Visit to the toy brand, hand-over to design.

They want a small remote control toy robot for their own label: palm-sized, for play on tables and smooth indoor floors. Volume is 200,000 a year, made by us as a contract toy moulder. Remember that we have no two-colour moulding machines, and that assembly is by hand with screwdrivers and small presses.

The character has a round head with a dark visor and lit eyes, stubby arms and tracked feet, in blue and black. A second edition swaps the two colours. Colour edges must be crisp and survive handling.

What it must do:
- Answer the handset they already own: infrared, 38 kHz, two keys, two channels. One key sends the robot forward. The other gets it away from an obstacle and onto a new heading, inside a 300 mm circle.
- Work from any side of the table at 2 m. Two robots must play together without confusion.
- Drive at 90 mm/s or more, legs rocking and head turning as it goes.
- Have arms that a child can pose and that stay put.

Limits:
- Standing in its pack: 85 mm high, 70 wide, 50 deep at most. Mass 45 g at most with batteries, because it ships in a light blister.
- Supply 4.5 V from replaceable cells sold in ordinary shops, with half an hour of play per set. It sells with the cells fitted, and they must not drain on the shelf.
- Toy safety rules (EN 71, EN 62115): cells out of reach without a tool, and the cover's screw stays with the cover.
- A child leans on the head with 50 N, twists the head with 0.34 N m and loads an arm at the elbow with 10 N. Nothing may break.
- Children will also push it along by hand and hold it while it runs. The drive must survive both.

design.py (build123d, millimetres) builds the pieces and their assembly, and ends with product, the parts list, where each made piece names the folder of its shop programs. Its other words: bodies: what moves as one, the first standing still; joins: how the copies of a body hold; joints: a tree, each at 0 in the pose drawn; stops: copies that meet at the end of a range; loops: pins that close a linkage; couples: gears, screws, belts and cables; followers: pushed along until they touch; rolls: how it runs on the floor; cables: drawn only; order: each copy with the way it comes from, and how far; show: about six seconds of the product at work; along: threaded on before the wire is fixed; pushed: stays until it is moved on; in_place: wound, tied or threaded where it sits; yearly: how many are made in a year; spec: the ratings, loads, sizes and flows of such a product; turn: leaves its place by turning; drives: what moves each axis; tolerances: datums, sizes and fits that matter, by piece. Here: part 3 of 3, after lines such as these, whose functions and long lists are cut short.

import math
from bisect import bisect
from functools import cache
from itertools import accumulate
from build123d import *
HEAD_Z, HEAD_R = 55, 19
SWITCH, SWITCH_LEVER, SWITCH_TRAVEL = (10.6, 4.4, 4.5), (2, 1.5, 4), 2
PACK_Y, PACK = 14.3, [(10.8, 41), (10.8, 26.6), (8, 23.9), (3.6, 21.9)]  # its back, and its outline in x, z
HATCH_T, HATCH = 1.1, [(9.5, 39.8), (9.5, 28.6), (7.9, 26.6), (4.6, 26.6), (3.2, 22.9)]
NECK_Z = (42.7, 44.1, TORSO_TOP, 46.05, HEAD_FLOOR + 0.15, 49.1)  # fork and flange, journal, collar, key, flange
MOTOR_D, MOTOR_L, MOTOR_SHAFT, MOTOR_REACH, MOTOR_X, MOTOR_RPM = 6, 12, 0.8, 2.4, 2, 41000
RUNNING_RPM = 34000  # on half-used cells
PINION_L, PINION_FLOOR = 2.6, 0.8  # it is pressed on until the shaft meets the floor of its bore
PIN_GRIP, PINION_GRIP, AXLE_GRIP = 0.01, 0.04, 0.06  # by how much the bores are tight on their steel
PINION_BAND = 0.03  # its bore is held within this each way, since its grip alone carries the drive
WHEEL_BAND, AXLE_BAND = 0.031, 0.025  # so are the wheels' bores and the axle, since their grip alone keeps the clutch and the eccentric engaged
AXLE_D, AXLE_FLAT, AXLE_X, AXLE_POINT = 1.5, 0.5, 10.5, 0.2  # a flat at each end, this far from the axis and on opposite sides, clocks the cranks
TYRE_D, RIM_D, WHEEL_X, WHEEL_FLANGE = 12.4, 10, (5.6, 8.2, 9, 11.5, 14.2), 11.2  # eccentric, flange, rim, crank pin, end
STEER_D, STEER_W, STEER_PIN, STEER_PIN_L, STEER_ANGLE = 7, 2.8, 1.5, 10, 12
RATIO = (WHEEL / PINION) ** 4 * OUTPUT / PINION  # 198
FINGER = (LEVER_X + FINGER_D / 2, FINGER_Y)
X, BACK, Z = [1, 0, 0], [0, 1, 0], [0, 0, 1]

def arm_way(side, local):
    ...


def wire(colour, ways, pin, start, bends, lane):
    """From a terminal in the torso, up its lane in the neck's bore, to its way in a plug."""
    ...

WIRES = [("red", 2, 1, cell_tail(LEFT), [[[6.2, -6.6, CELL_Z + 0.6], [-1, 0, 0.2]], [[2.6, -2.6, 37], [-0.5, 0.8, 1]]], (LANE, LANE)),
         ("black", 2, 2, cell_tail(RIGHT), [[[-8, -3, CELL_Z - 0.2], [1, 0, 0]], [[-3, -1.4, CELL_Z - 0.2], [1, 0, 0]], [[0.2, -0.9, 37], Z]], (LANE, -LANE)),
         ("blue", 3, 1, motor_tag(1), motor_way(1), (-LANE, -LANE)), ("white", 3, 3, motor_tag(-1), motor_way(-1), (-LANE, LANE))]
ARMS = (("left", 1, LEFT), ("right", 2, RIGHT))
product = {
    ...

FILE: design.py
    # Fresh cells (1.5 V, 3 ohm each) give the stalled motor 160 mA at 2.4 V; part-used ones (1.3 V, 6 ohm) give 100 mA at 1.5 V, twice its starting voltage.
    # Less 25 mA for its own friction, at 0.77 mN m an ampere and through 198:1 in five meshes at 0.85, that is 9 and 5 mN m at the axle; the clutch passes 7.
    # Rolling, turning, legs and head ask 0.8; it then runs at 110 mm a second. The decoder ramps each start over 0.2 s: 0.6 m/s2, and the nose would lift at 1.7.
    "drives": [{"joint": "drive", "by": ["Motor-1", "Motor shaft-1"], "rated": 0.002, "peak": 0.007, "speed": round(6 * RUNNING_RPM / RATIO)}],
    # Three LR44 cells, 4.5 V: 45 mA running and 160 mA at stall. A red and a black wire bring it from the contacts through the neck to the two-way plug.
    # Motor rail: a resettable fuse, the slide switch (A, off, B; 0.3 A), which is the stop, and a diode against reversed cells feed the bridge (DRV8837, 1.8 A)
    # and the two eye lamps; a 5.1 V Zener diode clamps it if the toy is pushed. The motor's blue and white leads, 70 long, come up the neck to the three-way plug.
    # Logic rail, 2 mA: its own diodes and 100 uF keep the decoder and the infrared receiver above 2.5 V while the motor starts, and bar what it generates.
    # The cell wires come with their plug, and are soldered in the contacts' eyes once the tabs are folded; both plugs go up through the neck before the torso is closed.
    "cables": [wire(*way) for way in WIRES],
    "order": [
        {"group": "gearbox", "steps": [
            {"put": ["Gearbox right-1"]},
            {"put": ["Gear pin-1", "Gear pin-2", "Gear pin-3"], "from": X, "travel": 14},
            {"put": ["Output gear-1"], "from": X, "travel": 16},
            {"put": ["Axle-1"], "from": X, "travel": 22},
            *[{"put": [f"Compound gear-{k}"], "from": X, "travel": 16} for k in (4, 3, 2, 1)],
            {"group": "front wheel", "steps": [{"put": ["Front wheel pin-1"]}, {"put": ["Front wheel-1"], "from": X, "travel": 10}]},
            {"put": ["@front wheel"], "from": X, "travel": 14},
            {"put": ["Gearbox left-1"], "from": X, "travel": 16},
            {"put": ["Case screw-1", "Case screw-2"], "from": [-1, 0, 0], "travel": 16},
            {"group": "motor", "steps": [{"put": ["Motor-1", "Motor shaft-1"]}, {"put": ["Pinion-1"], "from": X, "travel": 6}]},
            {"put": ["@motor"], "from": [-1, 0, 0], "travel": 20},  # pressed in until it meets its stop in the left half
            {"put": ["Clutch wheel-1"], "from": [-1, 0, 0], "travel": 10},
            {"put": ["Head lever-1"], "from": X, "travel": 14},
            {"group": "left wheel", "steps": [{"put": ["Drive wheel-1"]}, {"put": ["Tyre-1"], "from": X, "travel": 8}]},
            {"put": ["@left wheel"], "from": X, "travel": 12}]},
        *[{"group": f"{word} arm", "steps": [
            {"put": [f"Upper arm-{k}"]},
            *[{"put": [copy], "from": arm_way(side, (-1, 0, 0)), "travel": 14} for copy in (f"Friction ring-{k}", f"Forearm {word}-1", f"Arm screw-{k}")]]} for word, k, side in ARMS],
        {"group": "chest", "steps": [{"put": ["Torso front-1"]}, {"put": ["Chest insert-1"], "from": [0, 1, 0], "travel": 20}]},
        {"group": "face", "steps": [{"put": ["Head front-1"]}, {"put": ["Visor-1"], "from": [0, 1, 0], "travel": 26}]},
        {"group": "board", "steps": [{"put": ["Board-1"]}, {"put": ["Cell socket-1", "Motor socket-1"], "from": [0, -1, 0], "travel": 6},
                                     {"put": ["Switch-1", "Switch lever-1"], "from": [0, 1, 0], "travel": 6}]},
        {"group": "back of head", "steps": [{"put": ["Head rear-1"]}, {"put": ["Crown strip-1"], "from": [0, -1, 0], "travel": 16},
                                            {"put": ["@board"], "from": [0, -1, 0], "travel": 20},
                                            {"put": ["Board screw-1", "Board screw-2"], "from": [0, -1, 0], "travel": 14}]},
        *[{"group": f"{word} leg", "steps": [{"put": [f"Leg-{k}"]}, {"put": [f"Track {word}-1"], "from": [-side, 0, 0], "travel": 20}]} for word, k, side in ARMS],
        {"put": ["Torso rear-1"]},
        {"put": ["Hatch nut-1"], "from": [0, -1, 0], "travel": 16},
        {"put": ["Contact-1", "Contact-2"], "from": [0, 1, 0], "travel": 18},
        {"put": ["@gearbox"], "from": [0, -1, 0], "travel": 24},
        {"put": ["Neck post-1"], "turn": {"at": [*FINGER, NECK_Z[0]], "axis": Z, "angle": 80}, "path": [[-5, -11, 0]]},  # its fork is hooked on the finger, and it is swung into its seat
        {"put": ["Pivot pin-1", "Pivot pin-2"], "from": [0, -1, 0], "travel": 12},
        {"put": ["@chest"], "from": [0, -1, 0], "travel": 30},
        {"put": ["Shell screw-1", "Shell screw-2"], "from": [0, 1, 0], "travel": 22},
        {"put": ["@back of head"], "from": [0, 1, 0], "travel": 12},
        {"put": ["Cell plug-1", "Motor plug-1"], "from": [0, -1, 0], "travel": 12},
        {"put": ["Ear cap-1", "Ear cap-2"], "from": [0, -1, 0], "travel": 16},
        {"put": ["@face"], "from": [0, -1, 0], "travel": 16},
        {"put": ["Shell screw-3"], "from": [0, 1, 0], "travel": 24},
        *[move for word, k, side in ARMS for move in (
            {"put": [f"@{word} leg"], "from": [side, 0, 0], "travel": 24},
            {"put": [f"Hip screw-{k}"], "from": [side, 0, 0], "travel": 20},
            *({"put": [copy], "from": arm_way(side, X), "travel": 16} for copy in (f"Friction ring-{k + 2}", f"@{word} arm", f"Arm screw-{k + 2}", f"Shoulder pad-{k}")))],
        *[{"put": [f"Cell-{k}"], "from": [0, 1, 0], "travel": 16} for k in (1, 3, 2)],
        {"put": ["Ribbon-1"], "in_place": "wound"},
        {"put": ["Hatch-1"], "turn": {"at": [0, PACK_Y, HATCH[0][1]], "axis": X, "angle": 18}, "path": [[0, 0.2, -0.5], [0, 8, 0]]},
        {"put": ["Hatch screw-1"], "from": [0, 1, 0], "travel": 8},  # its thread is driven through the hatch, and then into the nut
    ],
    "show": [
        {"move": {"switch": SWITCH_TRAVEL}, "seconds": 0.4}, {"light": True, "seconds": 0.4},
        {"move": {"left shoulder": -25, "right shoulder": 25, "right elbow": 50}, "seconds": 0.8},
        {"move": {"drive": 1080}, "seconds": 2.4, "steady": True},
        {"move": {"left shoulder": 20, "right shoulder": -25, "right elbow": 0, "left elbow": 50, "steering": -STEER_ANGLE}, "seconds": 0.8},
        {"move": {"drive": 360}, "seconds": 1.6, "steady": True},
    ],
    "tolerances": {"Pinion": {"features": [{"at": [0, 0, (PINION_L - PINION_FLOOR) / 2], "d": MOTOR_SHAFT - PINION_GRIP, "size": [-PINION_BAND, PINION_BAND]}]},
                   **{name: {"features": [{"at": [0, 0, WHEEL_X[2]], "d": d, "size": [-band, band]}]}
                      for name, d, band in (("Drive wheel", AXLE_D - AXLE_GRIP, WHEEL_BAND), ("Clutch wheel", AXLE_D - AXLE_GRIP, WHEEL_BAND), ("Axle", AXLE_D, AXLE_BAND))}},
    "spec": {"size": [60, 43, 75], "grams": 38, "volts": 4.5, "run_hours": 0.5,
             "loads": [{"on": "Head rear-1", "newtons": 50, "way": [0, 0, -1], "at": [0, 0, HEAD_Z + HEAD_R]},  # a child leans on it, twists its head and bends an arm
                       {"joint": "neck", "newton_metres": 0.34}, {"joint": "left elbow", "newtons": 10}]},
}
